We search harbours and shipping lanes for mines, and we build and maintain our own field equipment.
We need an autonomous underwater vehicle that searches the seabed without a tether; we plan six a year.

1. It runs for 20 hours at 3 knots on one charge, makes 5 knots, and works down to 300 m in the sea.
2. It carries our sensors, about 35 kg:
   - two side-scan arrays, each 1,310 x 82 mm, looking 30 degrees below the horizontal to either side
   - a forward sonar, a gap-filling sonar and a downward camera
   - a Doppler log and a rubber-domed belly transducer, both on 160 mm flanges
   - an inertial unit of 160 x 160 x 165 mm, kept dry
3. At the surface the satellite antenna stands at least 0.75 m above the vehicle's back. Under way nothing stands more than 250 mm above it.
4. Ready for launch it is at most 4.2 m long, 0.8 m wide and 0.85 m high, and weighs at most 450 kg.
5. Afloat, we hook it at the port bow and haul it up a ramp. Ashore, a crane lifts it at two points, and either must bear the whole vehicle.
6. After a power failure or a leak it comes up unasked. It answers an acoustic search for three weeks.
7. With the hull shut, the crew can stop it, and can charge it at 48 V within 10 hours.
8. It can be trimmed from outside for water of 1,022 to 1,034 kg/m3.
9. Hull, drives and fittings cost at most EUR 70,000 a vehicle, without sensors, computers and batteries. All tooling together stays under EUR 20,000.
10. We have a general machine shop with welding and sheet metal. Our suppliers cast, forge, mould, extrude, print, heat-treat, coat and assemble electronics.

# The design

**What the sea and the duty ask**

- Pressure at 300 m: 1,025 x 9.81 x 300 = 3.0 MPa.
- Drag at 5 knots: 190 N at most, an estimate to be tested. At 3 knots it is 190 x 0.36 = 68 N.
- Mean draw with sensors and computers: about 440 W, so 20 hours need 8.8 kWh.
- A fin's lift in a 6 knot flow: 170 N. Full thrust at rest: 500 N.

**Decisions**

1. **One dry tube of 400 mm.** Separate pressure housings in a flooded frame would each need their own ends and seals, so one hull carries batteries and electronics. The parallel body, about 2.6 m long, displaces pi x 0.2² x 2.6 = 0.33 m³, or 335 kg of sea water. At 350 mm the same displacement needs 1.31 times that length, which makes the vehicle 4.6 m long and breaks the 4.2 m limit.

2. **Aluminium 6061-T6, 14 mm thick.** Hoop stress is 3.0 x 200 / 14 = 43 MPa. Buckling is estimated at 100 bar with the ribbed joint rings. Steel of equal buckling strength would be about 9 mm thick and weigh 1.9 times as much, some 100 kg more, which the buoyancy cannot carry.

3. **Three tube sections, with racks that stay on the middle one.** Each joint is a stepped spigot with two 5.33 mm O-rings. They are squeezed 19% and pass clear of the screw holes. The end shells slide off over the racks, which leaves the electronics in the open for cabling and repair.

4. **A flooded nose.** An 8 mm polyethylene dome lets sound through and carries no pressure. The forward sonar, gap-filling sonar and camera sit on a shelf behind it.

5. **Belly wells and flank rails.** Three welded cups, bored 165 mm, take the 160 mm flanges. Crossed steel hoops pass 24 mm below the belly transducer's dome and take the ramp's knocks. The arrays lie on rails with a flat face and a curved back. Units on the back, flanks and nose have wet-mate plugs; those in the cups plug in dry, through the cup's floor.

6. **Ten 48 V, 20 Ah modules.** They hold 9.6 kWh. In one row at 130 mm pitch they fill the middle section, close to mid-length.

7. **Direct drive in a nozzle.** A frameless motor rated 8.2 N m turns a 228 mm propeller at 1,100 rpm. At 5 knots it should give 215 N for 7.2 N m. The aft 6205 bearing takes at most 500 N of thrust plus the sea's push on the 24 mm seal diameter, 3.0 x 452 = 1.4 kN. A silicon carbide face seal holds the sea, with oil and a lip seal behind it.

8. **Four separate fin drives.** Linked pairs would save two motors, but two through-shafts at one station would cross on the hull's axis.
   - Torque available: 5 N m x 3 x 0.95 = 14 N m.
   - Torque needed: 170 N acting at mid-chord, 29 mm behind the shaft, asks 4.9 N m before seal friction.
   - Structure: the inner bearing's 323 N bends the titanium shaft most at its 15 mm neck, 323 x 48 / 331 = 47 MPa. Grade 2 yields at about 275 MPa.
   - Bearings: the outer 6904 carries about 170 x 216 / 74.5 = 490 N.

9. **A folding mast on a worm.** A fixed mast breaks the 250 mm limit. A telescopic one would need several sealed stages inside a 372 mm bore. The hinged mast lies aft under way.
   - Torque available: 7.5 x 24 x 0.2 x 0.8 = 28.8 N m, with the worm wet at a friction of 0.3.
   - Torque needed: 18.5 N m from water at 3 knots.
   - Overload: a 4 mm brass pin shears at 2 x 12.6 x 250 x 15 = 94 N m. That is above the 74 N m of a 6 knot flow.

10. **Coming home.** The vehicle floats 1% light. An electro-permanent magnet drops 6.8 kg of steel when the watchdog sees a leak or a lost supply. The watchdog has its own battery, and the transponder has its own cell for 30 days.

11. **Handling from outside.** Magnetic switches work through the aluminium wall. M12 threads in two joint rings take lifting eyes, and flush plugs fill them at sea. A third eye stays on the port bow. Lead strips slide into the array rails from below for trim.

**Making six a year with little tooling**

- Shells: bought tube. Wells are welded in, the shell is treated back to T6, and the joints are cut last so that heat cannot distort them.
- Tail shell: sand-cast A356 with a 13 mm wall. A solid billet would start at about 156 kg.
- Nose dome: rotationally moulded closed, then routed open.
- Fins, propeller, shroud and antenna blade: sintered PA12, which needs no tool. The shaft bores of fins and propeller are reamed.
- Rings, bulkhead, housings and brackets: milled or turned 6061.
- Decks, frames and driver plate: laser-cut 5052 sheet.
- Worm wheel: aluminium bronze, its gaps milled singly, because a matching hob would not pay.
- Bought: motors, bearings, seals, connectors, converters and drives.

**Cables**

- Each battery module has its own fused lead.
- Most power and signal leads run over the frames and inside the rings' ribs.
- The mast's antenna lead makes a loose half turn round the wheel's boss.
- Two fans move the fore rack's 150 W to the hull wall.

**Assembly and service**

1. Weld, heat-treat and machine the shells, then fit their belly units.
2. Build the thruster and the fin drives, and join them in the tail.
3. Bolt the mast to the middle section, then fit the back units and arrays.
4. Slide in the battery rack, add the end racks and cable them in the open.
5. Slide on the shells, then close the tail and bulkhead.
6. Fit the nose, pull a vacuum through the test valve, and trim afloat.

With the tail off the hull and the driver plate removed, the thruster comes off aft once the cone and hub screws are out. The fin seals stay shut.

**Check against the brief**

| Need | Verdict |
|---|---|
| 20 h at 3 knots | To be tested; 9.6 / 0.44 = 21.8 h. That leaves 8% for cold and ageing, so the usable charge must be worked out |
| 5 knots | To be tested; 215 N against 190 N |
| 300 m | To be tested by pressure; buckling estimated at 3.3 times |
| Sensors, 35 kg | Met; fitted at the sizes asked, 33 kg with the transceiver; heavier ones need the trim worked out anew, as the 17 kg of lead plates sit in the tail to balance the vehicle |
| Antenna 0.75 m up | Met; its lower end stands 0.85 m above the back |
| 250 mm under way | Met; 211 mm at the blade |
| 4.2 x 0.8 x 0.85 m | Met; 3.80 x 0.72 x 0.77 m |
| 450 kg | Met; 400 kg by displacement, to be weighed |
| Hook and two lifting points | To be proof-loaded; each eye is rated 500 kg. The ramp needs a slot for the lower rudder and the belly guard, which reach 160 and 85 mm below the hull; the buyer must say whether it has one |
| Surfaces unasked | To be tested up to a flood of about 10 kg; open beyond that |
| Three weeks' answer | Met; 30 days |
| Stop with the hull shut | Met; magnetic switch |
| Charge in 10 h | 8 h at 25 A; the final taper is to be tested |
| Water 1,022 to 1,034 kg/m3 | Met; about 1,020 to 1,035, with four strips out or eight more in, each 0.5 kg net on 0.39 m³ |
| Cost and tooling | Not costed; served by bought tube, sintered nylon, one casting and no hob. Quotes are needed against EUR 70,000 a vehicle and EUR 20,000 of tooling |

Weak spots still open:

- Dropping the weight lifts about 10 kg in all, so a larger flood still sinks the vehicle. Ask the buyer what leak it must survive, then size the weight to it.
- The release magnet needs a pulse. If both supplies die together, only the 1% of buoyancy is left. It needs a release that opens without current.
- A freshly greased worm barely locks, and at full current it can reach 87 N m against the pin's 94. The drive therefore stows the mast at half current, and each lot of pins is to be shear-tested. A weaker lot needs a lower current limit, and a slipping worm a motor brake.
- At the motor's 23 N m peak the key presses the nylon propeller hub at about 31 MPa. That needs a test; if the nylon creeps, the hub needs a metal bush.

design.py (build123d, millimetres) builds the pieces and their assembly, and ends with product, the parts list, where each made piece names the folder of its shop programs. Its other words: bodies: what moves as one, the first standing still; joins: how the copies of a body hold; joints: a tree, each at 0 in the pose drawn; stops: copies that meet at the end of a range; couples: gears, screws, belts and cables; cables: drawn only; order: each copy with the way it comes from, and how far; show: about six seconds of the product at work; yearly: how many are made in a year; spec: the ratings, loads, sizes and flows of such a product; drives: what moves each axis; balances: it walks, flies, swims or balances. Part 1 of 5:

FILE: design.py
"""Autonomous underwater mine-search vehicle: a dry aluminium pressure hull with a flooded nose, four fins, a ducted propeller and a folding mast."""

import math
from functools import cache

from build123d import *


# Stations run forward from the shroud's trailing edge; heights are from the hull's axis.
LENGTH = 3800
HULL_R = 200
WALL = 14  # with the joint rings' ribs the hull buckles at 100 bar, 3.3 times the pressure at 300 m
INNER_R = HULL_R - WALL
FIN_TIP = 360
AXIS_Z = FIN_TIP  # the lower rudder's tip is the lowest point
CONE_END, CONE_END_R, CONE_SLOPE, CONE_ROUND = 140, 52, 0.31, 8
SHOULDER_R = 850  # blends the cone into the parallel body
CONE_JOINT, TAIL_JOINT, MID_AFT, MID_FORE, FORE_END = 310, 770, 1240, 2680, 3339  # section joints
NOSE_SEAM, NOSE_STRAIGHT, NOSE_WALL = 3345, 55, 8

# Hull joint: a stepped spigot, so that its two O-rings pass clear of the screw holes
LAND_R, LAND_LONG, SEAL_R, SOCKET_LONG, SOCKET_RAMP = 190.5, 23, 189, 61, 5  # the ramp leads the racks' glides into the tube's raw bore
SPIGOT_LONG, SPIGOT_BORE_R, RIB_R, RIB_T = 55, 172, 148, 10
LAND_PLAY, SEAL_PLAY = 0.15, 0.1  # on the radius
LEAD = math.tan(math.radians(60))  # length of a 30 degree lead-in for each mm of its depth
HULL_CORD, HULL_GROOVE, HULL_GROOVE_R, HULL_GROOVES = 5.33, 6.6, 184.7, (29, 42)  # the rings are drawn and named as fitted, and are ordered 1% smaller
JOINT_SCREW_AT, JOINT_ANGLES = 12, [22.5 + 45 * k for k in range(8)]
JOINT_TAP, NOSE_TAP = 12.5, 14.5
SUNK = 0.3  # countersunk heads lie this far under a curved skin
BULKHEAD_T, NOSE_SEAT_R, NOSE_SCREW_AT = 30, 192.5, 15
HULL_GRIP, HULL_TAP = 6, 7.25  # blind M5 threads, whose drill leaves 5.5 of the hull's wall
PORT_D, PORT_PITCH, PORT_SPOT, PORT_SEAT = 12, 1.5, 26, 198  # M12 x 1.5 ports for bulkhead connectors, and their spot faces

# On the port side
PORT_SIDE, VENT_X, RELIEF_X, CHARGE_X = 270, 2997, 2440, 2560
LARGE_PORT_D, LARGE_SPOT, LARGE_SEAT = 20, 36, 197  # M20 x 1.5 ports for the relief valve and the charging socket
HULL_ANODE, ANODE_SEAT, ANODE_SCREWS = (100, 26, 12), 6, [(x, 0) for x in (-30, 30)]
AFT_ANODE_X, MID_ANODE_X, FORE_ANODE_X, TAIL_ANODE_ANGLE = 1000, 1740, 2850, 225

# Afloat the vehicle is hooked by a swivel eye on its port bow and hauled up a ramp. For a crane, two more such eyes take the place of the plugs
# in the rings at both ends of the mid section, one on each side of the centre of gravity; each eye is rated for 500 kg in any direction
EYE_THREAD, EYE_SHANK, EYE_TAP, EYE_BASE, EYE_RING, EYE_NOTCH = 12, 18, 21, (28, 14), (30, 11, 32), 31  # base: diameter, height; ring: bore, bar, height of its centre
BOW_EYE_ANGLE, BOW_EYE_SEAT = 315, 191.5
LIFT_SEAT, LIFT_BOSS_Z, LIFT_BOSS_T, LIFT_PLUG, LIFT_PLUG_SHANK, LIFT_PLUG_RELIEF, LIFT_PLUG_SLOT = 189.5, 156, 24, (30, 10), 16, 4, 3

# Thruster
FLANGE_X, CONE_SPIGOT_R, CONE_BOLT_R, FLANGE_BACK = 335, 80, 92, (100.5, 4)
CONE_RING_R, CONE_CORD, CONE_GROOVE = 100, 3.53, (4.8, 2.7)  # a face seal outside the screws, which the sea presses shut
STATOR_X, STATOR_D, STATOR_BORE, STACK, WINDING, WINDING_RIM = 240, 115, 87, 50, 6.5, 2.8
ROTOR_D, ROTOR_BORE, ROTOR_LONG = 85.8, 72, 54
MOTOR_ROOM_X, MOTOR_ROOM_R = 228, 56
AFT_BEARING_X, FORE_BEARING_X, COLLAR_END = 167, 312, 232
SHAFT_D, SHAFT_COLLAR_D, SHAFT_END = 25, 32, 332
PROP_SEAT_D, PROP_AFT, PROP_FORE, PROP_THREAD, PROP_RELIEF = 20, 26, 68, 16, 3.5
PROP_WASHER_LAND = 2  # centres the washer, which bottoms on the shaft's shoulder, so that the nut doesn't crush the nylon hub
PROP_THREAD_LONG = PROP_AFT - PROP_WASHER_LAND - PROP_RELIEF
PROP_KEY, ROTOR_KEY = (47, 6, 6, 36, 3.5), (266, 8, 7, 40, 4)  # DIN 6885 A: station, width, height, length, depth in the shaft
PLATE_X, PLATE_R, PLATE_BOSS_X, PLATE_BOSS_R, PLATE_PILOT, PLATE_SCREW_R = 349, 78, 309, 33, 4, 68
LEAD_HOLE, LEAD_HOLE_D, HALL_HOLE, HALL_HOLE_D = (-16, 46.5), 13, (14, 47), 12
CONE_DOWEL, PLATE_DOWEL, HUB_DOWEL = (0, -CONE_BOLT_R), (0, -PLATE_SCREW_R), (0, -33)
CARRIER_AFT, CARRIER_FLANGE_X, CARRIER_NOSE_R, CARRIER_R, CARRIER_SCREW_R = 80, 128, 27, 44, 36
CARRIER_CORD, CARRIER_GROOVE, CARRIER_GROOVE_R, CARRIER_GROOVES = 2.62, 3.6, 23.9, (145, 154)
SEAL_LAND_D, SEAL_LAND_END = 24, 160  # under the bearing's seat, so that the bearing passes over it freely
LAND_CHROME = 0.025
SEAL_LAND_R = SEAL_LAND_D / 2 - LAND_CHROME  # as ground; its hard chrome brings it to the seals' size
FACE_SEAL_X, FACE_HEAD, FACE_SEAT, FACE_SCREW_AT = 97, (38, 26), (39, 8), 22  # EN 12756 seat; diameter and length of head and seat
FACE_ROOM_D, OIL_BORE, PROP_SEAL_D, PROP_SEAL_X, SEAL_WIDE = 44, 33, 32, 148, 7
OIL_PLUG_ANGLE, OIL_PLUG_SEAT, OIL_PLUG_SPOT = 337.5, 39.5, 8
DEPTH_PORT_X, DEPTH_PORT_ANGLE, DEPTH_PORT_D, DEPTH_PORT_MOUTH = 262, 69, 6, 14

# Shroud and propeller
SHROUD_LONG, SHROUD_R, SHROUD_AFT_R, SHROUD_BORE_R = 90, 138, 122, 117
SHROUD_SEAT_X, SHROUD_HUB_X, SHROUD_HUB_R = 114, 72, 30
STRUT_ROOT, STRUT_TIP, STRUT_T = (102, 40), (74, 20), 10  # station and chord
PROP_R, BLADES, PROP_PITCH, PROP_HUB_R = 114, 5, 230, (24, 30)  # at 1100 rpm and 5 knots: 215 N for 7.2 N m, against 190 N of drag at most; 500 N at rest. Blade count and pitch
BLADE_ROWS = ((18, 38, 13), (50, 54, 10), (85, 66, 6.5), (118, 62, 3.5))  # radius, chord, thickness

# Fins: x from the shaft, radii from the hull's axis
FIN_X, FIN_TRAIL, FIN_ROOT, FIN_GAP, FIN_RANGE = 425, -113, 100, 3, 25
FIN_LEAD, FIN_T = (94, 27), (30, 17)  # at root and tip
FIN_ANGLES = {"upper rudder": 0, "starboard elevator": 90, "lower rudder": 180, "port elevator": 270}
# Fin drives
FIN_SHAFT_D, FIN_SEAT_D, FIN_LAND_D, FIN_STUB_D = 15, 20, 22, 16  # in the wheel, the outer bearing, the seals and the fin
FIN_STEP, FIN_SHOULDER, FIN_SHAFT_END, FIN_PINS, FIN_PIN_D, FIN_PIN_LONG = 82, 150, 250, (205, 220), 5, 24
HEX_AF, HEX_FROM, HEX_TO, HEX_PLAY = 12, 31, 54, 0.05  # the play comes off each flat of the shaft, and the wheel's set screw takes it up
BOSS_FACE, BOSS_D, BOSS_HOLE, FIN_BEARING_Z, BLOCK_Z, BLOCK_TOP = 100, 60, 33, 104, 113, 129
BLOCK_CORD, BLOCK_GROOVE, BLOCK_GROOVE_DEEP, BLOCK_GROOVES = 2.5, 3.4, 2.1, (2.4, 8)
SEAL_BORE, MOUTH_D, MOUTH_Z = 40, 42, 127  # the O-rings pass the wider mouth and its circlip groove untouched
HUB_HALF, HUB_END, HUB_BORE, HUB_FLOOR, HUB_PILOT, HUB_SCREW_R, HUB_CORNER = 40, 524, 50, 12, 16, 17, 32
FIN_MODULE, PINION_TEETH, WHEEL_TEETH, BACKLASH = 1.25, 25, 75, 0.1
FIN_CENTRES = FIN_MODULE * (PINION_TEETH + WHEEL_TEETH) / 2
WHEEL_RIM, WHEEL_BOSS_D, WHEEL_SEAT_D, WHEEL_TOP = (50, 60), 25, 20, 80
WHEEL_SCREW = Rot(0, 0, 30) * Pos(0, 0, 45) * Rot(0, 90, 0)  # on a flat of the hexagon
WHEEL_TURN = -360 / WHEEL_TEETH  # points that screw out of the tail's mouth, for a straight driver
PINION_RIM, PINION_FOOT, PINION_HUB_D, PINION_SCREW_Z = (49, 61), 41, 22, 45
BRACKET_Z, BRACKET_TOP, BRACKET_HALF, BRACKET_AFT, BRACKET_LEG = 63, 69, 28, 24, 85
ARM_AFT, ARM_FORE, ARM_Y = -20, 40, (22, 46)
BRACKET_SCREWS, BRACKET_DOWELS = ([(92, y) for y in (-half, half)] for half in (22, 11))
ENCODER_R, ENCODER_GAP, ENCODER_T, READER = 20.4, 0.2, 10, (35, 25)
READER_SCREWS = [(x, 37.6) for x in (-14, 14)]
MOTOR_D, MOTOR_CAN_D, MOTOR_GEAR, MOTOR_LONG, MOTOR_BOSS_D, MOTOR_PCD = 42, 45, 44, 62, 22, 35
MOTOR_SHAFT_D, MOTOR_SHAFT_LONG, MOTOR_FLAT = 8, 27, 3
DRIVER_T, DRIVER_HALF, DRIVER_REACH, DRIVER_BOARD_R = 6, 39, 120, 84

# Mast: x and z from its hinge
MAST_X, MAST_Z, MAST_RANGE = 1740, 320, 90
MAST_ROOT, MAST_LONG, CAP_LONG, MAST_D, MAST_TIP_D, CAP_TIP_D, CAP_OGIVE = 76, 638, 152, 54, 34, 27, 40
FORK_R, FORK_FOOT, FORK_HALF, FORK_GAP, FORK_FLOOR, FORK_SEAT = 42, 62, 45, 28.5, -46, 195
FORK_BASE = FORK_SEAT - MAST_Z
HINGE_CAP_D, HINGE_CAP_T, HINGE_CAP_SCREW_R = 54, 5, 19
YOKE_R, YOKE_HALF, YOKE_NECK = 40, 27, 28
# Mast drive
MAST_BORE, MAST_SOCKET_D, MAST_SPIGOT, MAST_SCREW_AT, MAST_THREAD, MAST_THREAD_LONG = 16, 30, 45, 25, 26, 20
ANTENNA_D, ANTENNA_LONG, CAP_THREAD_DEEP = 19, 70, 26
MAST_VENT_AT, MAST_VENT_D = MAST_LONG - 12, 3  # under the antenna, so that the bore floods and drains freely
YOKE_POCKET, YOKE_POCKET_HALF, YOKE_ROOF, YOKE_LIP, YOKE_CORNER, YOKE_BORE = (-68, 30), 20, 21, -17, 8.5, 16
YOKE_VAULT, YOKE_VAULT_TOP = 42, 29  # room over the wheel
YOKE_ANODE_X, YOKE_ANODE = -60, (24, 12)
HINGE_D, HINGE_HALF, BUSH_D, YOKE_SET_Y = 16, 39.5, 18, 23.5
SHEAR_Z, SHEAR_D, DRIFT_D = -15, 4, 6  # the pin bears the stalled drive and water at 6 knots on the raised mast, and shears before mast, teeth or worm shaft yield
WORM_MODULE, WORM_TEETH, WORM_D, WORM_HALF, WORM_BACKLASH = 2, 24, 24, 16, 0.2
WORM_FACE, WORM_RIM_D, WORM_BOSS_D = 18, 54, 40
WORM_ANGLE = math.asin(WORM_MODULE / WORM_D)
WORM_LEAD = math.pi * WORM_MODULE / math.cos(WORM_ANGLE)
WORM_WHEEL_D = WORM_MODULE * WORM_TEETH / math.cos(WORM_ANGLE)
WORM_X = -36.1
WORM_SHAFT_D, WORM_TAIL_D, WORM_STUB_D, WORM_END = 18, 12, 10, -151
JOURNAL_PLAY, JOURNAL_CHROME = 0.02, 0.02
JOURNAL_R = WORM_SHAFT_D / 2 - JOURNAL_PLAY - JOURNAL_CHROME  # as ground; it keeps its play in the bush once it is hard-chromed
MAST_MOTOR_LONG, MAST_MOTOR_SHAFT_D, MAST_MOTOR_SHAFT_LONG = 71, 12, 21
WORM_KEY, MAST_MOTOR_KEY = (WORM_END + 8.5, 3, 3, 14, 1.8), (14, 4, 4, 12, 2.5)  # DIN 6885 A, as the thruster's
WORM_THREAD, WORM_PORT_D = (FORK_BASE - 8, FORK_BASE + 1.5), 27  # M12 x 1, for the nut that takes the worm's thrust; its hole in the hull
WORM_BUSH_D, WORM_SEAL_TOP, FORK_THROAT, SPACER_T, SPACER_FOOT = 20, -74, 19, 5, 2
WORM_BORES = (28, 30, 32)  # the sea-side seal; its circlip and the second seal; that one's circlip and the bearing
BAY_AT, BAY, BAY_BACK, BAY_COVER, BAY_COVER_T = (13, -82), (46, 56, 10), 10, (62, 72, 6), 3  # the plugs' bay in the port side
BAY_PORTS, PASSAGE_AT, PASSAGE_D, PASSAGE_TOP = (-70, -95), (BAY_AT[0], -10), 20, -60
FLOOR_HOLE, FLOOR_HOLE_D, LEAD_GROOVE = (20, 19), 16, (5, 7)
FORK_SCREWS = [(x, y) for x in (-47, 47) for y in (-26, 26)]
FORK_RING, FORK_CORD, FORK_GROOVE = (113, 69, 10), 2.62, (3.6, 2)  # centre line of the foot's O-ring, whose groove lies 8 inside the hull's flat; that groove
STOPS, STOP_D = [(-41, y) for y in (-23, 23)], 10
MOUNT_Z, MOUNT_TOP, MOUNT_X, MOUNT_HALF, MOUNT_FLOOR, MOUNT_POCKET = 140, 178, (-66, 56), 38, 6, 43  # its top clears the raw bore by 4
MOUNT_SEAT, MOUNT_SPOT, MOUNT_HOLE = 187, 14, 9  # the four bolt holes are spot-faced from behind in the set-up that cuts the bracket's flat, so the raw bore sets nothing
MOUNT_FOOT_D, MOUNT_PILOT_D, MOUNT_PILOT = 12.6, 8.8, 3
COUPLING_Z, COUPLING_D, COUPLING_LONG, COUPLING_HUB, COUPLING_TENON, COUPLING_SCREWS = 147, 25, 37, 15, (6, 4), (7.5, 29.5)

# Fittings on the back: heights from the hull's top line
MODEM_X, MODEM_D, MODEM_TOP = 2255, 102, 162
MODEM_BASE_R, MODEM_BASE_TOP, MODEM_BASE_EDGE, MODEM_BASE_FLAT_R, MODEM_SEAT = 96, 33, 18, 80, 27
MODEM_BASE_SCREWS, MODEM_SCREW_R, MODEM_HOLE = [(x, y) for x in (-64, 64) for y in (-30, 30)], 36, 50
BLADE_X, BLADE_TOP, BLADE_CHORD, BLADE_T = 2516, 211, (146, 134), (30, 24)
FOOT, FOOT_TOP = (190, 80, 8), 14
FOOT_SCREWS, BLADE_SCREWS = [(x, y) for x in (-83, 83) for y in (-28, 28)], [(x, 0) for x in (-62, -48, 48, 62)]
BLADE_ROOM, BLADE_SLOT = (80, 22, 26), (70, 12, 180)
PINGER_X, PINGER_D, PINGER_TOP, PINGER_BASE_D, PINGER_BASE_TOP = 2997, 80, 81, 96, 68
PINGER_SEAT, PINGER_SET_Z, PINGER_SCREWS, PINGER_HOLE = 42, 55, [(x, 0) for x in (-28, 28)], 40

# Flank arrays: radii from the hull's axis
ARRAY_X, ARRAY_ANGLE, ARRAY_LONG, ARRAY_WIDE, RAIL_FACE, ARRAY_FACE, ARRAY_ROUND = 1948, 120, 1310, 82, 212, 234, 14
ARRAY_SCREWS, ARRAY_WINDOW = [(295 * k, y) for k in range(-2, 3) for y in (-30, 30)], (300, 44)  # the window holds a loop of the array's lead
ARRAY_SLOT = 6.5  # the middle pair of holes locates the array; the others are slots along it, in which each screw has 0.75 either way
ARRAY_RAIL_SCREWS = [(x, 0) for x in (-620, 620)]  # hold the rail while its array is off
# Fine trim for the day's water: strips of 0.55 kg slide into the rails' lower edges from outside, each held by one screw in a stainless insert
TRIM_STRIP, TRIM_PLAY, TRIM_CORNER, TRIM_SCREW_SEAT, TRIM_INSERT_D = (120, 38, 11.5), 0.4, 9, 31, 8
TRIM_POCKETS = [side * x for side in (-1, 1) for x in (222, 372, 513)]
TRIM_FILLED = TRIM_POCKETS[0], TRIM_POCKETS[2]  # level and 1% light in water of 1025 kg/m3; the pockets cover 1020 to 1036

# Belly wells: heights from their floor
DOME_X, LOG_X, WELL_BORE = 1072, 3168, 165
WEIGHT_X = 2850  # the drop weight lies flush with the skin
WELL_D, WELL_Z, WELL_FLOOR, WELL_HOLE, WELL_SCREW_R, WELL_TAP = 195, -128, 16, 30, 69, 10  # thick enough to carry the hull's load round the opening
WELD_GAP, WELD_BEVEL = 0.3, 12  # the bevel is filled with weld and dressed flush, and is drawn empty
WELL_RINGS, WELL_CORD, WELL_GROOVE = (25, 35), 2.62, (3.6, 2)
UNIT_FLANGE_D, UNIT_FLANGE_T = 160, 10
DOME_D, DOME_DEEP = 112, 113
HOOP_D, HOOP_R, HOOP_DEEP, GUARD_T, GUARD_BORE = 10, 73, 152, 4, 120
WEIGHT_D, WEIGHT_NECK_D, WEIGHT_TOP, MAGNET_D, MAGNET_DEEP = 162, 146, -18, 80, 35

# Nose
CAMERA_X, CAMERA_D, CAMERA_HOLE, CAMERA_LONG, WINDOW_RING_T = 3480, 110, 150, 90, 20
STROBE_X, STROBE_HEAD, STROBE_CAN, STROBE_SPOT = 2570, (56, 9), (17, 50), 58  # in the belly, 17 degrees off the camera's line of sight from 3 m
# Inside the nose
SHELF_Z, SHELF_T, SHELF_BEND, SHELF_HALF, SHELF_TOP, SHELF_TAPER, SHELF_END, SHELF_END_HALF = -88, 8, 12, 90, 40, 3570, 3665, 70
SHELF_SCREWS = [(y, z) for y in (-60, 60) for z in (-30, 20)]
CAMERA_FLANGE_D, CAMERA_FLANGE_T, CAMERA_SCREW_R, CAMERA_BORE, CAMERA_SEAT = 146, 10, 65, 70, 32
CAMERA_POCKET, CAMERA_FLOOR, CAMERA_LEAD_HOLE = 52, 14, 60  # behind the camera, for its plug and a turn of lead; in the shelf, for the outer lead to run back through
WINDOW_D, WINDOW_T, WINDOW_SUNK = 90, 25, 15  # 7 MPa in the glass at 300 m
WINDOW_RING_R, WINDOW_SCREW_R, WINDOW_SCREW_SEAT, CAMERA_SCREWS = 40, 50, 13, [(x, 0) for x in (-30.5, 30.5)]
SONAR_X, SONAR_SCREWS = 3610, [(x, y) for x in (-32, 32) for y in (-55, 55)]
GAP_SCREWS = [(x, y) for x in (-25, 25) for y in (-25, 25)]
NOSE_PORTS, ANODE_AT = [(0, 95), (-45, 95), (145, -20)], (-130, -40)
NOSE_VENT_X, NOSE_VENT_D = 3395, 6

# Racks
PLATE_T, FRAME_R, FRAME_TOP, FRAME_WINDOW = 6, 187, 60, (190, 125, -25)
FRAME_SCREW_R, FRAME_ANGLES = 179, (80, 110, 180, 250, 280)
FRAME_HOLE, FRAME_HOLE_D = (0, -114), 24  # the strobe's lead passes under the decks
RAIL_Y, RAIL_W, RAIL_H, DECK_Z, DECK_HALF, RAIL_SCREWS_Z = 116, 16, 30, -98, 128, (-106, -121)
DECK_TOP = DECK_Z + PLATE_T
# All three racks stay on the mid section's two rings, where they are cabled in the open; the shells slide over them
AFT_RACK_LONG, BATTERY_RACK_LONG, FORE_RACK_LONG, FORE_DECK_LONG = 345, 1308, 536, 568  # the fore deck runs on into the bulkhead's hollow
FRAME_FACE = SPIGOT_LONG + PLATE_T  # from its joint; so every frame lies in a machined socket
AFT_RACK_X, BATTERY_RACK_X, FORE_RACK_X = MID_AFT - FRAME_FACE - AFT_RACK_LONG, MID_FORE - FRAME_FACE - BATTERY_RACK_LONG, MID_FORE + FRAME_FACE
GLIDE_D, GLIDE_STUD, GLIDE_OUT = 15, 18, 7.6  # screwed in or out by 4 to suit each tube's bore, and locked by a nut
AFT_GLIDES, BATTERY_GLIDES, FORE_GLIDES = [60], [50, 490, 910], [476]
GUIDE_D, GUIDE_COLLAR, GUIDE_LONG, GUIDE_TAPER = 10, 8, 32, 12
AFT_DECK_SCREWS, FORE_DECK_SCREWS = (35, 175, 315), (35, 240, 440, 520)
MODULE, MODULE_PITCH, MODULE_WAIST, PAD_T = (122, 208, 152), 130, 2, 6  # a module's strap lies in its waist
MODULES = [BATTERY_RACK_LONG / 2 + (k - 4.5) * MODULE_PITCH for k in range(10)]
STRAP_T, STRAP_WIDE, STRAP_BEND, STRAP_HALF, STRAP_SQUEEZE = 2, 40, 2, 102.4, 2
MODULE_Z = DECK_TOP + PAD_T - STRAP_SQUEEZE
DECK_WINDOW = (70, 150, 15)  # under each module
TRIM, TRIM_Z, TRIM_STUDS, TRIM_STUD_LONG, TRIM_PLATES = (180, 80, 12), -100, (-60, 60), 160, 9  # lead plates that bring the centre of gravity under the centre of buoyancy; the studs take ten
STANDOFF, BOARD_T = 8, 1.6
SERVO_BOARD, POWER_BOARD, PAYLOAD_BOARD, BOARD_EDGE = (64, 60), (132, 100), (106, 130), 4
POWER_BOARD_AT, PAYLOAD_BOARD_AT = (72, 54), (510, -43)
SERVO_SOCKETS = {"bus in": (-12, 23), "bus out": (12, 23), "motor": (10, -23), "encoder": (-12, -23)}
POWER_SOCKETS = {"supply": (48, -41), "contactor": (24, -41), "stop": (10, -41), "thruster": (-8, -41), "dome": (-44, -41), "aft leak": (-57, -24), "tail leak": (-57, -8), "depth": (-55, 10),
                 "main switch": (-50, 41), "emergency switch": (-39, 41), "battery": (-28, 41), "modules": (-12, 41), "mid leak": (4, 41), "fins": (22, 41), "mast": (44, 41), "fore": (-22, 25)}
FORE_OUTLETS = ("magnet", "leak", "log", "pinger", "modem", "inertial", "forward sonar", "gap sonar")
AFT_OUTLETS = ("computer 1", "computer 2", "computer 3", "camera", "switch", "satellite", "radio")
PAYLOAD_SOCKETS = {"24 V": (16, -56), "12 V": (-16, -56), "trunk": (-36, -49), "serial": (0, -10), "network": (0, 36), "strobe": (38, 58), "fans": (-37, 58),
                   **{name: (41, 13 * k - 46) for k, name in enumerate(FORE_OUTLETS)}, **{name: (-41, 13 * k - 33) for k, name in enumerate(AFT_OUTLETS)}}
# Units on the decks: size, places
AFT_UNITS = {"Thruster drive": ((120, 80, 45), [(72, -60)]), "Converter 24 V": ((60, 92, 38), [(174, -54)]), "Converter 12 V": ((60, 92, 38), [(174, 54)]),
             "Main fuse": ((32, 84, 34), [(232, -64)]), "Contactor": ((62, 72, 68), [(304, -62)]), "Beacon battery": ((54, 76, 48), [(238, 66)]), "Mast drive": ((56, 76, 32), [(305, 52)])}
FORE_UNITS = {"Sonar transceiver": ((76, 200, 150), [(44, 0)]), "Inertial unit": ((160, 160, 165), [(174, 0)]), "Computer": ((54, 190, 135), [(293 + 66 * k, 0) for k in range(3)]),
              "Network switch": ((44, 80, 80), [(478, 66)]), "Satellite unit": ((28, 80, 60), [(517, 66)]), "Radio": ((28, 80, 60), [(549, 66)])}
# Two fans blow across the fore rack, through the gaps of 12 between its units; the air comes back round the hull's wall and gives it the rack's 150 W, at about 15 K over the sea
FAN_SIZE, FAN_T, FAN_FLANGE, FAN_BORE, FAN_HUB, FAN_PITCH = 120, 25, 4, 115.6, 42, 105
FAN_STATIONS, FAN_Z, FAN_WALL_X, FAN_WALL_Y, FAN_WALL_HIGH, FAN_WALL_T, FAN_WALL_BEND = (110, 359), 68, (22, 452), 108, 134, 2, 2
FUSE_BLOCK, FUSE_BLOCK_AT, FUSE_BLOCK_SCREWS = (44, 180, 50), (-46, 8), [(y, 49) for y in (-110, 18)]  # on the battery rack's frame
PROBE_X = {"aft": 850, "fore": 3038, "mid aft": 1330, "mid fore": 2520, "tail": 690}  # one in each pool of the bilge
STOP_SWITCH_X, MAIN_SWITCH_X, EMERGENCY_SWITCH_X = 1000, 880, 1120

# Standard parts
PITCH = {3: 0.5, 4: 0.7, 5: 0.8, 6: 1, 8: 1.25, 10: 1.5, 12: 1.75}
CLEAR = {3: 3.4, 4: 4.5, 5: 5.5, 6: 6.6, 8: 9, 10: 11}
CAP_HEAD = {3: 5.5, 4: 7, 5: 8.5, 6: 10, 8: 13}
KEY_SIZE = {3: 2.5, 4: 3, 5: 4, 6: 5, 8: 6}
SINK = 2.24  # ISO 10642 head diameter over d
COUNTERBORE = 10  # for M5 cap screws
BEARINGS = {"3201": (12, 32, 15.9, 18.4), "6004": (20, 42, 12, 27), "6205": (25, 52, 15, 33.6), "6904": (20, 37, 9, 25.4)}  # bore, outside, width, inner ring
BEARING_GRIP = 0.02  # N7 seats, for outer rings that nothing else holds; the other seats, K7 and k5, are drawn at their nominal size
CLIPS = {20: (19, 1.2, 2.6, 4), 25: (23.9, 1.2, 3, 4.4)}  # DIN 471: groove, thickness, width, lug
BORE_CLIPS = {30: (31.4, 1.2, 3, 4.8), 32: (33.7, 1.2, 3.2, 5.4), 42: (44.5, 1.75, 4.1, 5.9)}  # DIN 472, likewise
DOWEL_D, DOWEL_LONG, DOWEL_DEEP = 4, 12, 7  # ISO 2338, in reamed holes
DOWEL_SLOT = 5  # length of the slot for a dowel that only clocks a piece; it points at the spigot or dowel that locates it
EDGE_BREAK = 0.3  # on cut edges that a hand meets; left out of the model
SEAT_LEAD, SEAL_LEAD = 0.5, 0.8  # lead-in of bearing and bush seats, and of the worm's lip seals
UP, DOWN = (Align.CENTER, Align.CENTER, Align.MIN), (Align.CENTER, Align.CENTER, Align.MAX)


# ---------------------------------------------------------------- features
def turn(profile, about="Z", origin=0, mode=Mode.ADD):
    """Revolves a closed profile of (length, radius)."""
    with BuildSketch(Plane.XY if about == "X" else Plane.ZX) as half:
        Polygon(*[(a - origin, r) for a, r in profile], align=None)
    revolve(half.sketch, Axis.X if about == "X" else Axis.Z, mode=mode)


def groove(start, wide, lip, root):
    return [(start, lip), (start, root), (start + wide, root), (start + wide, lip)]


def bore(d, deep, above=0):
    """A hole down from each place; it starts above a curved face."""
    with Locations((0, 0, above)):
        Cylinder(d / 2, deep + above, align=DOWN, mode=Mode.SUBTRACT)


def tapped(d, deep, above=0, pitch=None):
    """A blind thread, drilled a pitch and a half deeper."""
    pitch = pitch or PITCH[d]
    bore(d, deep, above)
    bore(d - pitch, deep + 1.5 * pitch)


def countersunk(d, deep, sunk=0):
    rim = SINK * d / 2 + sunk
    bore(CLEAR[d], deep)
    with Locations((0, 0, 1)):
        Cone(0, rim + 1, rim + 1, align=DOWN, mode=Mode.SUBTRACT)


def lead_in(d, size=SEAT_LEAD):
    """A 30 degree lead-in at the mouth of a bore of this diameter."""
    Cone(d / 2, d / 2 + size, size * LEAD, align=DOWN, mode=Mode.SUBTRACT)


def dowel_slot(place, angle):
    with BuildSketch(Plane(place)) as slot:
        SlotOverall(DOWEL_SLOT, DOWEL_D, rotation=angle)
    extrude(slot.sketch, amount=-DOWEL_DEEP, mode=Mode.SUBTRACT)


def saddle(axis_z, radius=HULL_R, mode=Mode.SUBTRACT):
    """The hull's curve, cut into a fitting or trimmed from it."""
    with Locations((0, 0, axis_z)):
        Cylinder(radius, 2 * ARRAY_LONG, rotation=(0, 90, 0), mode=mode)


def radial(x, r, angle):
    """A place on a radius of the hull, z outward; the angle runs from the top to starboard."""
    return Pos(x, 0, 0) * Rot(angle, 0, 0) * Pos(0, 0, r)


def forward(x, y=0, z=0):
    return Pos(x, y, z) * Rot(0, 90, 0)


def aftward(x, y=0, z=0):
    return Pos(x, y, z) * Rot(0, -90, 0)


def downward(x, y, z):
    return Pos(x, y, z) * Rot(180, 0, 0)


def sideways(x, y, z):
    """z points away from the centre plane."""
    return Pos(x, y, z) * Rot(-90 if y >= 0 else 90, 0, 0)


def circle(r, angles):
    """(y, z) round the hull's axis, or (x, y) round an upright one."""
    return [(-r * math.sin(math.radians(a)), r * math.cos(math.radians(a))) for a in angles]


def spaced(count, start=0):
    return [start + 360 * k / count for k in range(count)]


def corners(size, edge):
    return [(sx * (size[0] / 2 - edge), sy * (size[1] / 2 - edge)) for sx in (-1, 1) for sy in (-1, 1)]


def skin(y, radius=HULL_R):
    return math.sqrt(radius**2 - y**2)


def seat(y, screw):
    """Where the head of a screw of this length bears, over a blind thread in the hull."""
    return round(skin(y) + screw - HULL_GRIP, 1)


def cone_r(x):
    return CONE_END_R + CONE_SLOPE * (x - CONE_END)


CONE_ANGLE = math.atan(CONE_SLOPE)
SHOULDER_X = CONE_END + (HULL_R - CONE_END_R) / CONE_SLOPE + SHOULDER_R * math.tan(CONE_ANGLE / 2)


def shoulder(angle, inset=0):
    """(x, r) on the tail's shoulder where it slopes by this angle."""
    return SHOULDER_X - (SHOULDER_R - inset) * math.sin(angle), HULL_R - SHOULDER_R + (SHOULDER_R - inset) * math.cos(angle)


def tail_form(start, end, inset=0, origin=0):
    """Half section of the tail between two stations, this far under its skin."""
    last = math.asin(max(SHOULDER_X - end, 0) / (SHOULDER_R - inset))
    path = [(start, cone_r(start) - inset / math.cos(CONE_ANGLE)), *[shoulder(a, inset) for a in (CONE_ANGLE, (CONE_ANGLE + last) / 2, last)]]
    path = [(x - origin, r) for x, r in path]
    with BuildSketch() as half:
        with BuildLine():
            Polyline((start - origin, 0), *path[:2])
            ThreePointArc(*path[1:])
            Polyline(path[-1], *[(end - origin, path[-1][1])] * (end > SHOULDER_X), (end - origin, 0), (start - origin, 0))
        make_face()
    return half.sketch


def gear_outline(module, teeth, backlash, helix=0):
    """Involute teeth of 20 degrees, the first on +x."""
    pitch_r = module * teeth / 2 / math.cos(helix)
    pressure = math.atan(math.tan(math.radians(20)) / math.cos(helix))
    base_r, root_r, tip_r = pitch_r * math.cos(pressure), pitch_r - 1.25 * module, pitch_r + module
    involute = lambda a: math.tan(a) - a
    half = lambda r: math.pi / 2 / teeth - backlash / 2 / pitch_r + involute(pressure) - involute(math.acos(min(base_r / r, 1)))
    point = lambda r, a: (r * math.cos(a), r * math.sin(a))
    low = root_r + 0.3 * module
    step, toe, edges = 2 * math.pi / teeth, half(low) + 0.25 * module / root_r, []
    for a in (k * step for k in range(teeth)):
        for side in (-1, 1):
            edges.append(Edge.make_line(point(root_r, a + side * toe), point(low, a + side * half(low))))
            edges.append(Edge.make_three_point_arc(*[point(r, a + side * half(r)) for r in (low, pitch_r, tip_r)]))
        edges.append(Edge.make_line(point(tip_r, a - half(tip_r)), point(tip_r, a + half(tip_r))))
        edges.append(Edge.make_line(point(root_r, a + toe), point(root_r, a + step - toe)))
    return Face(Wire(edges))


def foil(plane, lead, trail, thick, edge=0.8):
    """A symmetric four-digit section with a blunt trailing edge."""
    stations = (1, 0.8, 0.6, 0.45, 0.3, 0.18, 0.09, 0.035, 0.008)
    half = [(lead + (trail - lead) * s, 5 * thick * (0.2969 * s**0.5 - 0.126 * s - 0.3516 * s**2 + 0.2843 * s**3 - 0.1036 * s**4) + edge * s) for s in stations]
    with BuildSketch(plane) as section:
        with BuildLine():
            Spline(*half, (lead, 0), *[(x, -y) for x, y in half[::-1]])
            Line(half[0], (trail, -half[0][1]))
        make_face()
    return section.sketch


# ---------------------------------------------------------------- pressure hull
SOCKET = [(0, LAND_R + 0.5), (0.5 * LEAD, LAND_R), (LAND_LONG, LAND_R), (LAND_LONG + (LAND_R - SEAL_R) * LEAD, SEAL_R), (SOCKET_LONG, SEAL_R),
          (SOCKET_LONG + SOCKET_RAMP * LEAD, SEAL_R - SOCKET_RAMP)]
SPIGOT = [(LAND_LONG, LAND_R - LAND_PLAY), (LAND_LONG, SEAL_R - SEAL_PLAY),
          *[p for s in HULL_GROOVES for p in groove(s, HULL_GROOVE, SEAL_R - SEAL_PLAY, HULL_GROOVE_R)],
          (SPIGOT_LONG - LEAD, SEAL_R - SEAL_PLAY), (SPIGOT_LONG, SEAL_R - SEAL_PLAY - 1), (SPIGOT_LONG, SPIGOT_BORE_R)]
TAIL_WALL = 13
FRAME_TAP = 11


def socket(x, way):
    """The female half of a hull joint, from the end at x into the shell."""
    turn([(x, 0), *[(x + way * s, r) for s, r in SOCKET], (x + way * SOCKET[-1][0], 0)], "X", mode=Mode.SUBTRACT)
    with Locations(*[radial(x + way * JOINT_SCREW_AT, HULL_R, a) for a in JOINT_ANGLES]):
        countersunk(6, WALL, SUNK)


def spigot_holes(way):
    with Locations(*[radial(way * JOINT_SCREW_AT, LAND_R - LAND_PLAY, a) for a in JOINT_ANGLES]):
        tapped(6, JOINT_TAP)


def hull_tube(long, wells=()):
    with BuildPart() as tube:
        turn([(0, INNER_R), (0, HULL_R), (long, HULL_R), (long, INNER_R)], "X")
        for x in wells:
            with Locations(radial(x, HULL_R, 180)):
                bore(WELL_D + WELD_GAP, HULL_R / 4, 1)
        if wells:
            outside = tube.faces().sort_by(SortBy.AREA)[-1]
            chamfer([edge for hole in outside.inner_wires() for edge in hole.edges()], WELD_BEVEL)
        socket(0, 1)
        socket(long, -1)
    return tube.part


def hull_port(x, angle, d=PORT_D, spot=PORT_SPOT, floor=PORT_SEAT):
    with Locations(radial(x, floor, angle)):
        bore(spot, 0, HULL_R - floor + 1)
        bore(d, WALL + 1)


def hull_threads(x, angle, points):
    with Locations(*[radial(x, 0, angle) * Pos(u, y, round(skin(y), 1)) for u, y in points]):
        tapped(5, HULL_TAP, 1)


def lift_notches(*ends):
    with Locations(*[(x, 0, HULL_R) for x in ends]):
        bore(EYE_NOTCH, WALL, 1)


def make_aft_section():
    with BuildPart() as section:
        add(hull_tube(MID_AFT - TAIL_JOINT, [DOME_X - TAIL_JOINT]))
        hull_threads(AFT_ANODE_X - TAIL_JOINT, PORT_SIDE, ANODE_SCREWS)
        lift_notches(MID_AFT - TAIL_JOINT)
    return section.part


def make_mid_section():
    mast = MAST_X - MID_AFT
    with BuildPart() as section:
        add(hull_tube(MID_FORE - MID_AFT))
        with Locations((mast, 0, FORK_SEAT)):
            Box(2 * FORK_FOOT + 1, HULL_R, WALL, align=UP, mode=Mode.SUBTRACT)  # the mast bracket's flat
            with Locations((WORM_X, 0)):
                bore(WORM_PORT_D, WALL)
            with Locations(PASSAGE_AT):
                bore(PASSAGE_D, WALL)
            with Locations(*FORK_SCREWS):
                bore(MOUNT_HOLE, WALL)
        with Locations(*[(mast + x, y, MOUNT_SEAT) for x, y in FORK_SCREWS]):
            bore(MOUNT_SPOT, WALL)
        for x, angle, screws in ((MODEM_X, 0, MODEM_BASE_SCREWS), (BLADE_X, 0, FOOT_SCREWS), *[(ARRAY_X, a, ARRAY_SCREWS + ARRAY_RAIL_SCREWS) for a in (ARRAY_ANGLE, -ARRAY_ANGLE)]):
            hull_port(x - MID_AFT, angle)
            hull_threads(x - MID_AFT, angle, screws)
        for x in (RELIEF_X, CHARGE_X):
            hull_port(x - MID_AFT, PORT_SIDE, LARGE_PORT_D, LARGE_SPOT, LARGE_SEAT)
        hull_port(STROBE_X - MID_AFT, 180, LARGE_PORT_D, STROBE_SPOT, LARGE_SEAT)
        hull_threads(MID_ANODE_X - MID_AFT, PORT_SIDE, ANODE_SCREWS)
        lift_notches(0, MID_FORE - MID_AFT)
    return section.part


def make_fore_section():
    with BuildPart() as section:
        add(hull_tube(FORE_END - MID_FORE, [WEIGHT_X - MID_FORE, LOG_X - MID_FORE]))
        hull_port(PINGER_X - MID_FORE, 0)
        hull_threads(PINGER_X - MID_FORE, 0, PINGER_SCREWS)
        hull_port(VENT_X - MID_FORE, PORT_SIDE)
        hull_threads(FORE_ANODE_X - MID_FORE, PORT_SIDE, ANODE_SCREWS)
        lift_notches(0)
    return section.part


def under_lift_boss():
    """What the boss at the crown leaves open of a joint ring's bore."""
    with BuildSketch() as opening:
        Circle(SPIGOT_BORE_R - 1)
        with Locations((0, LIFT_BOSS_Z)):
            Rectangle(2 * HULL_R, HULL_R, align=(Align.CENTER, Align.MIN), mode=Mode.SUBTRACT)
        fillet(opening.vertices().filter_by(lambda v: v.Y > LIFT_BOSS_Z - 1), 50)
    return opening.sketch


def make_joint_ring():
    """Joins two shells, and with its rib is a frame of the hull. The lifting thread at its crown is blind, and lies in the wet between the O-rings."""
    opening = under_lift_boss()
    with BuildPart() as ring:
        turn([(-s, r) for s, r in SPIGOT[::-1]] + SPIGOT + groove(RIB_T / 2, -RIB_T, SPIGOT_BORE_R, RIB_R), "X")
        with BuildSketch(Plane.YZ):
            Circle(SPIGOT_BORE_R + 1)
            add(opening, mode=Mode.SUBTRACT)
        extrude(amount=LIFT_BOSS_T / 2, both=True)
        with Locations((0, 0, LIFT_SEAT)):
            bore(EYE_NOTCH, 0, WALL)
            tapped(EYE_THREAD, EYE_TAP)
        for way, facing in ((1, forward), (-1, aftward)):
            spigot_holes(way)
            with Locations(*[facing(way * SPIGOT_LONG, y, z) for y, z in circle(FRAME_SCREW_R, FRAME_ANGLES)]):
                tapped(5, FRAME_TAP)
    return ring.part


BULKHEAD_FLANGE = NOSE_SEAM - FORE_END
BULKHEAD_FACE = NOSE_SEAM + BULKHEAD_T
BULKHEAD_SEAT_R = NOSE_SEAT_R - 0.2
BULKHEAD_TAP = 15
BOW_EYE = radial(BULKHEAD_FLANGE + BULKHEAD_T / 2, BOW_EYE_SEAT, BOW_EYE_ANGLE)


def make_bulkhead():
    face = BULKHEAD_FACE - FORE_END
    with BuildPart() as bulkhead:
        turn([(BULKHEAD_FLANGE, 0), (BULKHEAD_FLANGE, SPIGOT_BORE_R), *[(-s, r) for s, r in SPIGOT[::-1]], (0, LAND_R - LAND_PLAY), (0, HULL_R), (BULKHEAD_FLANGE, HULL_R),
              (BULKHEAD_FLANGE, BULKHEAD_SEAT_R), (face - LEAD, BULKHEAD_SEAT_R), (face, BULKHEAD_SEAT_R - 1), (face, 0)], "X")
        spigot_holes(-1)
        with Locations(*[radial(BULKHEAD_FLANGE + NOSE_SCREW_AT, BULKHEAD_SEAT_R, a) for a in JOINT_ANGLES]):
            tapped(6, NOSE_TAP)
        with Locations(BOW_EYE):
            Box(BULKHEAD_T, 2 * EYE_NOTCH, WALL, align=UP, mode=Mode.SUBTRACT)
            tapped(EYE_THREAD, EYE_TAP)
        with Locations(*[forward(face, y, z) for y, z in NOSE_PORTS]):
            bore(PORT_D, BULKHEAD_T)
        with Locations(*[forward(face, y, z) for y, z in (*SHELF_SCREWS, ANODE_AT)]):
            tapped(8, BULKHEAD_TAP)
    return bulkhead.part


def make_well():
    """Welded into the belly from outside; a unit's flange seals on the two O-rings in its floor."""
    deep = HULL_R + WELL_Z + 1
    with BuildPart() as well:
        turn([(0, WELL_HOLE / 2), (WELL_FLOOR, WELL_HOLE / 2), (WELL_FLOOR, WELL_D / 2 - 1), (WELL_FLOOR - 1, WELL_D / 2), (-deep, WELL_D / 2), (-deep, WELL_BORE / 2), (0, WELL_BORE / 2)])
        saddle(-WELL_Z, mode=Mode.INTERSECT)
        for r in WELL_RINGS:
            turn(groove(0, WELL_GROOVE[1], r - WELL_GROOVE[0] / 2, r + WELL_GROOVE[0] / 2), mode=Mode.SUBTRACT)
        with Locations(*[downward(x, y, 0) for x, y in circle(WELL_SCREW_R, spaced(4))]):
            tapped(5, WELL_TAP)
    return well.part


def nose_form(inset=0):
    long, r = LENGTH - NOSE_SEAM - NOSE_STRAIGHT - inset, HULL_R - inset
    with BuildSketch() as half:
        with BuildLine():
            EllipticalCenterArc((NOSE_STRAIGHT, 0), long, r, 0, arc_size=90)
            Polyline((NOSE_STRAIGHT, r), (0, r), (0, 0), (NOSE_STRAIGHT + long, 0))
        make_face()
    return half.sketch


def make_nose_dome():
    """Polyethylene, which sound passes; it floods through the camera's opening."""
    with BuildPart() as dome:
        revolve(nose_form(), Axis.X)
        revolve(nose_form(NOSE_WALL), Axis.X, mode=Mode.SUBTRACT)
        with Locations(aftward(0)):
            bore(2 * NOSE_SEAT_R, BULKHEAD_T + 2)
        with Locations(*[radial(NOSE_SCREW_AT, HULL_R, a) for a in JOINT_ANGLES]):
            countersunk(6, WALL, SUNK)
        with Locations(radial(CAMERA_X - NOSE_SEAM, HULL_R, 180)):
            bore(CAMERA_HOLE, HULL_R / 3)
        with Locations(radial(NOSE_VENT_X - NOSE_SEAM, HULL_R, 0)):
            bore(NOSE_VENT_D, WALL, 1)  # lets the air out
        with BuildSketch(Plane(radial(0, HULL_R + 1, BOW_EYE_ANGLE))):
            SlotCenterToCenter(BULKHEAD_T, EYE_NOTCH)
        extrude(amount=-WALL, mode=Mode.SUBTRACT)
    return dome.part


def make_lift_plug():
    """Keeps a lifting thread clean, and lies flush with the skin."""
    r, (d, high) = EYE_THREAD / 2, LIFT_PLUG
    with BuildPart() as plug:
        turn([*shank(EYE_THREAD, LIFT_PLUG_SHANK), *groove(-LIFT_PLUG_RELIEF, LIFT_PLUG_RELIEF, r, r - 1.3)[:3], (0, d / 2), (high, d / 2), (high, 0)])
        with Locations((0, 0, high)):
            Box(2 * d, LIFT_PLUG_SLOT, LIFT_PLUG_SLOT, align=DOWN, mode=Mode.SUBTRACT)
    return plug.part


TAIL_ANODE = radial(FIN_X - CONE_JOINT, cone_r(FIN_X), TAIL_ANODE_ANGLE) * Rot(0, -math.degrees(CONE_ANGLE), 0)  # between two fin ports


def tail_room():
    """The cored inside of the tail shell, with a boss for each fin shaft."""
    with BuildPart() as room:
        revolve(tail_form(FLANGE_X, TAIL_JOINT - SOCKET_LONG, TAIL_WALL, CONE_JOINT), Axis.X)
        with Locations(*[radial(FIN_X - CONE_JOINT, BOSS_FACE, a) for a in FIN_ANGLES.values()]):
            Cone(BOSS_D / 2 - 4, BOSS_D / 2 + 4, BOSS_D, align=UP, mode=Mode.SUBTRACT)
        fillet(room.edges().filter_by(GeomType.BSPLINE), 4)
    return room.part


def make_tail_shell():
    """A pressure-tight casting, aged to T6; the joints and fin ports are milled."""
    room = tail_room()
    with BuildPart() as shell:
        revolve(tail_form(CONE_JOINT, TAIL_JOINT, origin=CONE_JOINT), Axis.X)
        add(room, mode=Mode.SUBTRACT)
        socket(TAIL_JOINT - CONE_JOINT, -1)
        with Locations(forward(FLANGE_X - CONE_JOINT)):
            bore(2 * FLANGE_BACK[0], 0, FLANGE_BACK[1])
        turn([(0, 0), (0, CONE_SPIGOT_R + 1), (LEAD, CONE_SPIGOT_R), (FLANGE_X - CONE_JOINT + 1, CONE_SPIGOT_R), (FLANGE_X - CONE_JOINT + 1, 0)], "X", mode=Mode.SUBTRACT)
        with Locations(*[aftward(0, y, z) for y, z in circle(CONE_BOLT_R, JOINT_ANGLES)]):
            bore(CLEAR[6], FLANGE_X - CONE_JOINT + 1)
        turn(groove(0, CONE_GROOVE[1], CONE_RING_R - CONE_GROOVE[0] / 2, CONE_RING_R + CONE_GROOVE[0] / 2), "X", mode=Mode.SUBTRACT)
        with Locations(*[radial(FIN_X - CONE_JOINT, BLOCK_Z, a) for a in FIN_ANGLES.values()]):
            bore(SEAL_BORE, 0, BOSS_D)
            bore(BEARINGS["6904"][1], BLOCK_Z - FIN_BEARING_Z)
            lead_in(BEARINGS["6904"][1])
            bore(BOSS_HOLE, BLOCK_Z - BOSS_FACE + 1)
            with Locations((0, 0, MOUTH_Z - BLOCK_Z)):
                bore(MOUTH_D, 0, BOSS_D)
                lead_in(SEAL_BORE, (MOUTH_D - SEAL_BORE) / 2)
            with Locations((0, 0, BLOCK_TOP - BLOCK_Z)):
                bore(BORE_CLIPS[MOUTH_D][0], 0, BORE_CLIPS[MOUTH_D][1] + 0.1)
        dowel_slot(aftward(0, *CONE_DOWEL), 0)
        with Locations(*[TAIL_ANODE * Pos(x, y) for x, y in ANODE_SCREWS]):
            tapped(5, HULL_TAP, 1)
    return shell.part


# ---------------------------------------------------------------- thruster
MAIN_BEARING_R, MAIN_BEARING_W = BEARINGS["6205"][1] / 2, BEARINGS["6205"][2]
CONE_SCREW_ANGLES, SHROUD_SCREW_ANGLES = spaced(4), spaced(4, 45)

PLATE_SCREW_ANGLES = spaced(6, DEPTH_PORT_ANGLE + 30)
DEPTH_SENSOR_AT = circle(PLATE_SCREW_R, [DEPTH_PORT_ANGLE])[0]
DEPTH_PORT = radial(DEPTH_PORT_X - CONE_END, cone_r(DEPTH_PORT_X), DEPTH_PORT_ANGLE) * Rot(0, -math.degrees(CONE_ANGLE), 0)
DEPTH_PORT_DEEP, DEPTH_PASSAGE, DEPTH_SENSOR_ROOM = 23, 69, 24
SHOULDER_BORE_R = 23


def make_thruster_cone():
    spigot = CONE_SPIGOT_R - 0.04
    with BuildPart() as cone:
        turn([(CONE_END, MAIN_BEARING_R + 1), (CONE_END, CONE_END_R), (CONE_JOINT, cone_r(CONE_JOINT)), (CONE_JOINT, spigot), (FLANGE_X - LEAD, spigot), (FLANGE_X, spigot - 1),
              (FLANGE_X, STATOR_D / 2 + 1), (FLANGE_X - 1, STATOR_D / 2 + 0.03), (STATOR_X, STATOR_D / 2 + 0.03), (STATOR_X, MOTOR_ROOM_R), (MOTOR_ROOM_X, MOTOR_ROOM_R), (MOTOR_ROOM_X, SHOULDER_BORE_R),
              (AFT_BEARING_X + MAIN_BEARING_W, SHOULDER_BORE_R), (AFT_BEARING_X + MAIN_BEARING_W, MAIN_BEARING_R), (CONE_END + LEAD, MAIN_BEARING_R)], "X", CONE_END)
        fillet(cone.edges().filter_by(GeomType.CIRCLE).group_by(Axis.X)[0].sort_by(SortBy.RADIUS)[-1], CONE_ROUND)
        with Locations(*[aftward(0, y, z) for y, z in circle(CARRIER_SCREW_R, CONE_SCREW_ANGLES)]):
            tapped(5, FRAME_TAP)
        with Locations(*[forward(CONE_JOINT - CONE_END, y, z) for y, z in circle(CONE_BOLT_R, JOINT_ANGLES)]):
            tapped(6, JOINT_TAP)
        with Locations(*[forward(FLANGE_X - CONE_END, y, z) for y, z in circle(PLATE_SCREW_R, PLATE_SCREW_ANGLES)]):
            tapped(5, JOINT_TAP)
        with Locations(forward(FLANGE_X - CONE_END, *DEPTH_SENSOR_AT)):
            tapped(10, FRAME_TAP, pitch=1)  # M10 x 1 for the depth sensor
            bore(DEPTH_PORT_D, DEPTH_PASSAGE)
        with Locations(forward(CONE_JOINT - CONE_END, *CONE_DOWEL), forward(FLANGE_X - CONE_END, *PLATE_DOWEL)):
            bore(DOWEL_D, DOWEL_DEEP)
        with Locations(DEPTH_PORT):
            bore(DEPTH_PORT_D, DEPTH_PORT_DEEP)
            Cone(0, DEPTH_PORT_MOUTH / 2, DEPTH_PORT_MOUTH / 2, align=DOWN, mode=Mode.SUBTRACT)
    return cone.part


def make_end_plate():
    """Carries the thruster's front bearing, and the fin drives' hub on its pilot."""
    pilot, seat_r = STATOR_D / 2 - 0.02, MAIN_BEARING_R - BEARING_GRIP / 2
    with BuildPart() as plate:
        turn([(FLANGE_X + 1, 0), (FLANGE_X + 1, seat_r), (PLATE_BOSS_X + 1, seat_r), (PLATE_BOSS_X, MAIN_BEARING_R + 1), (PLATE_BOSS_X, PLATE_BOSS_R),
              (FLANGE_X - PLATE_PILOT, PLATE_BOSS_R), (FLANGE_X - PLATE_PILOT, pilot - 0.5), (FLANGE_X - PLATE_PILOT + 0.5, pilot), (FLANGE_X, pilot), (FLANGE_X, PLATE_R), (PLATE_X, PLATE_R),
              (PLATE_X, HUB_PILOT / 2 - 0.03), (PLATE_X + PLATE_PILOT - 0.5, HUB_PILOT / 2 - 0.03), (PLATE_X + PLATE_PILOT, HUB_PILOT / 2 - 0.5), (PLATE_X + PLATE_PILOT, 0)], "X", FLANGE_X)
        through = PLATE_X - FLANGE_X + PLATE_PILOT
        for points, d in ((circle(PLATE_SCREW_R, PLATE_SCREW_ANGLES), CLEAR[5]), (circle(HUB_SCREW_R, spaced(4, 45)), 5), ([LEAD_HOLE], LEAD_HOLE_D), ([HALL_HOLE], HALL_HOLE_D), ([DEPTH_SENSOR_AT], DEPTH_SENSOR_ROOM)):
            with Locations(*[forward(PLATE_X - FLANGE_X, y, z) for y, z in points]):
                bore(d, through)
        with Locations(forward(PLATE_X - FLANGE_X, *PLATE_DOWEL)):
            bore(DOWEL_D, through)
        with Locations(forward(PLATE_X - FLANGE_X, *HUB_DOWEL)):
            bore(DOWEL_D, DOWEL_DEEP)
    return plate.part


def clip_groove(at, d):
    return groove(at, CLIPS[d][1] + 0.1, d / 2, CLIPS[d][0] / 2)


def make_propeller_shaft():
    """Its seal land is ground and hard-chromed."""
    r, land, seat_r, thread_r = SHAFT_D / 2, SEAL_LAND_R, PROP_SEAT_D / 2 - 0.02, PROP_THREAD / 2
    with BuildPart() as shaft:
        turn([(0, 0), (0, thread_r - 1.5), (1.5, thread_r), *groove(PROP_THREAD_LONG, PROP_RELIEF, thread_r, thread_r - 1.5), (PROP_AFT, thread_r), (PROP_AFT, seat_r - 0.3), (PROP_AFT + 0.3, seat_r),
              (PROP_FORE, seat_r), (PROP_FORE, land - 0.8), (PROP_FORE + 2.5, land), (SEAL_LAND_END, land), (SEAL_LAND_END + (r - land) * LEAD, r),
              *clip_groove(AFT_BEARING_X - 1.3, SHAFT_D), (AFT_BEARING_X + MAIN_BEARING_W, r),
              (AFT_BEARING_X + MAIN_BEARING_W, SHAFT_COLLAR_D / 2), (COLLAR_END, SHAFT_COLLAR_D / 2), (COLLAR_END, r),
              *clip_groove(FORE_BEARING_X + MAIN_BEARING_W, SHAFT_D), (SHAFT_END - 1, r), (SHAFT_END, r - 1), (SHAFT_END, 0)], "X")
        for (x, wide, _, long, deep), d in ((PROP_KEY, PROP_SEAT_D), (ROTOR_KEY, SHAFT_D)):
            with BuildSketch(Plane.XY.offset(d / 2 - deep)):
                with Locations((x, 0)):
                    SlotOverall(long, wide)
            extrude(amount=deep + 1, mode=Mode.SUBTRACT)
    return shaft.part


ROTOR_X = STATOR_X + (STACK - ROTOR_LONG) / 2
ROTOR_KEYWAY, PROP_KEYWAY = SHAFT_D / 2 + 3.3, PROP_SEAT_D / 2 + 2.8


def make_rotor_hub():
    r, hole = ROTOR_BORE / 2 - 0.02, SHAFT_D / 2 + 0.01
    with BuildPart() as hub:
        turn([(COLLAR_END + 0.5, hole), (COLLAR_END, hole + 0.5), (COLLAR_END, r + 3), (ROTOR_X, r + 3), (ROTOR_X, r), (ROTOR_X + ROTOR_LONG - 1, r), (ROTOR_X + ROTOR_LONG, r - 1),
              (ROTOR_X + ROTOR_LONG, SHAFT_COLLAR_D / 2 + 6), (FORE_BEARING_X - 5, SHAFT_COLLAR_D / 2 + 6), (FORE_BEARING_X, SHAFT_COLLAR_D / 2 + 0.8), (FORE_BEARING_X, hole)], "X", COLLAR_END)
        Box(FORE_BEARING_X - COLLAR_END, ROTOR_KEY[1], ROTOR_KEYWAY, align=(Align.MIN, Align.CENTER, Align.MIN), mode=Mode.SUBTRACT)
    return hub.part


CARRIER_SEAT = CARRIER_FLANGE_X + 5.5
CARRIER_THROAT = SHAFT_D + 1
OIL_PLUG = radial((CARRIER_FLANGE_X - CONE_END) / 2, OIL_PLUG_SEAT, OIL_PLUG_ANGLE)


def make_seal_carrier():
    """A face seal holds the sea. Behind it an oil chamber wets its faces and the lip of a second seal, whose back lies on a solid shoulder."""
    spigot, room, seat_r, oil, seal_r, throat = MAIN_BEARING_R - 0.03, FACE_ROOM_D / 2, FACE_SEAT[0] / 2, OIL_BORE / 2, PROP_SEAL_D / 2, CARRIER_THROAT / 2
    seat_end, seal_end = FACE_SEAL_X + FACE_SEAT[1], PROP_SEAL_X + SEAL_WIDE
    with BuildPart() as carrier:
        turn([(CARRIER_AFT, room), (CARRIER_AFT, CARRIER_NOSE_R - 1), (CARRIER_AFT + 1, CARRIER_NOSE_R), (CARRIER_FLANGE_X, CARRIER_NOSE_R), (CARRIER_FLANGE_X, CARRIER_R), (CONE_END, CARRIER_R), (CONE_END, spigot),
              *[p for x in CARRIER_GROOVES for p in groove(x, CARRIER_GROOVE, spigot, CARRIER_GROOVE_R)], (AFT_BEARING_X - 0.5, spigot), (AFT_BEARING_X, spigot - 0.5),
              (AFT_BEARING_X, SHOULDER_BORE_R - 1), (AFT_BEARING_X - 4, SHOULDER_BORE_R - 1), (AFT_BEARING_X - 4, throat), (seal_end, throat), (seal_end, seal_r), (PROP_SEAL_X, seal_r), (PROP_SEAL_X - 2, oil),
              (seat_end, oil), (seat_end, seat_r), (FACE_SEAL_X + LEAD, seat_r), (FACE_SEAL_X, seat_r + 1), (FACE_SEAL_X, room)], "X", CONE_END)
        with Locations(OIL_PLUG):
            bore(OIL_PLUG_SPOT, 0, CARRIER_R - OIL_PLUG_SEAT + 1)
            tapped(4, FRAME_TAP)
            bore(4 - PITCH[4], OIL_PLUG_SEAT)
        with Locations(*[aftward(CARRIER_SEAT - CONE_END, y, z) for y, z in circle(CARRIER_SCREW_R, CONE_SCREW_ANGLES)]):
            bore(COUNTERBORE, 0, CARRIER_SEAT - CARRIER_FLANGE_X)
            bore(CLEAR[5], CONE_END - CARRIER_SEAT)
        with Locations(*[forward(0, y, z) for y, z in circle(CARRIER_SCREW_R, SHROUD_SCREW_ANGLES)]):
            bore(5, CONE_END - CARRIER_FLANGE_X)
    return carrier.part
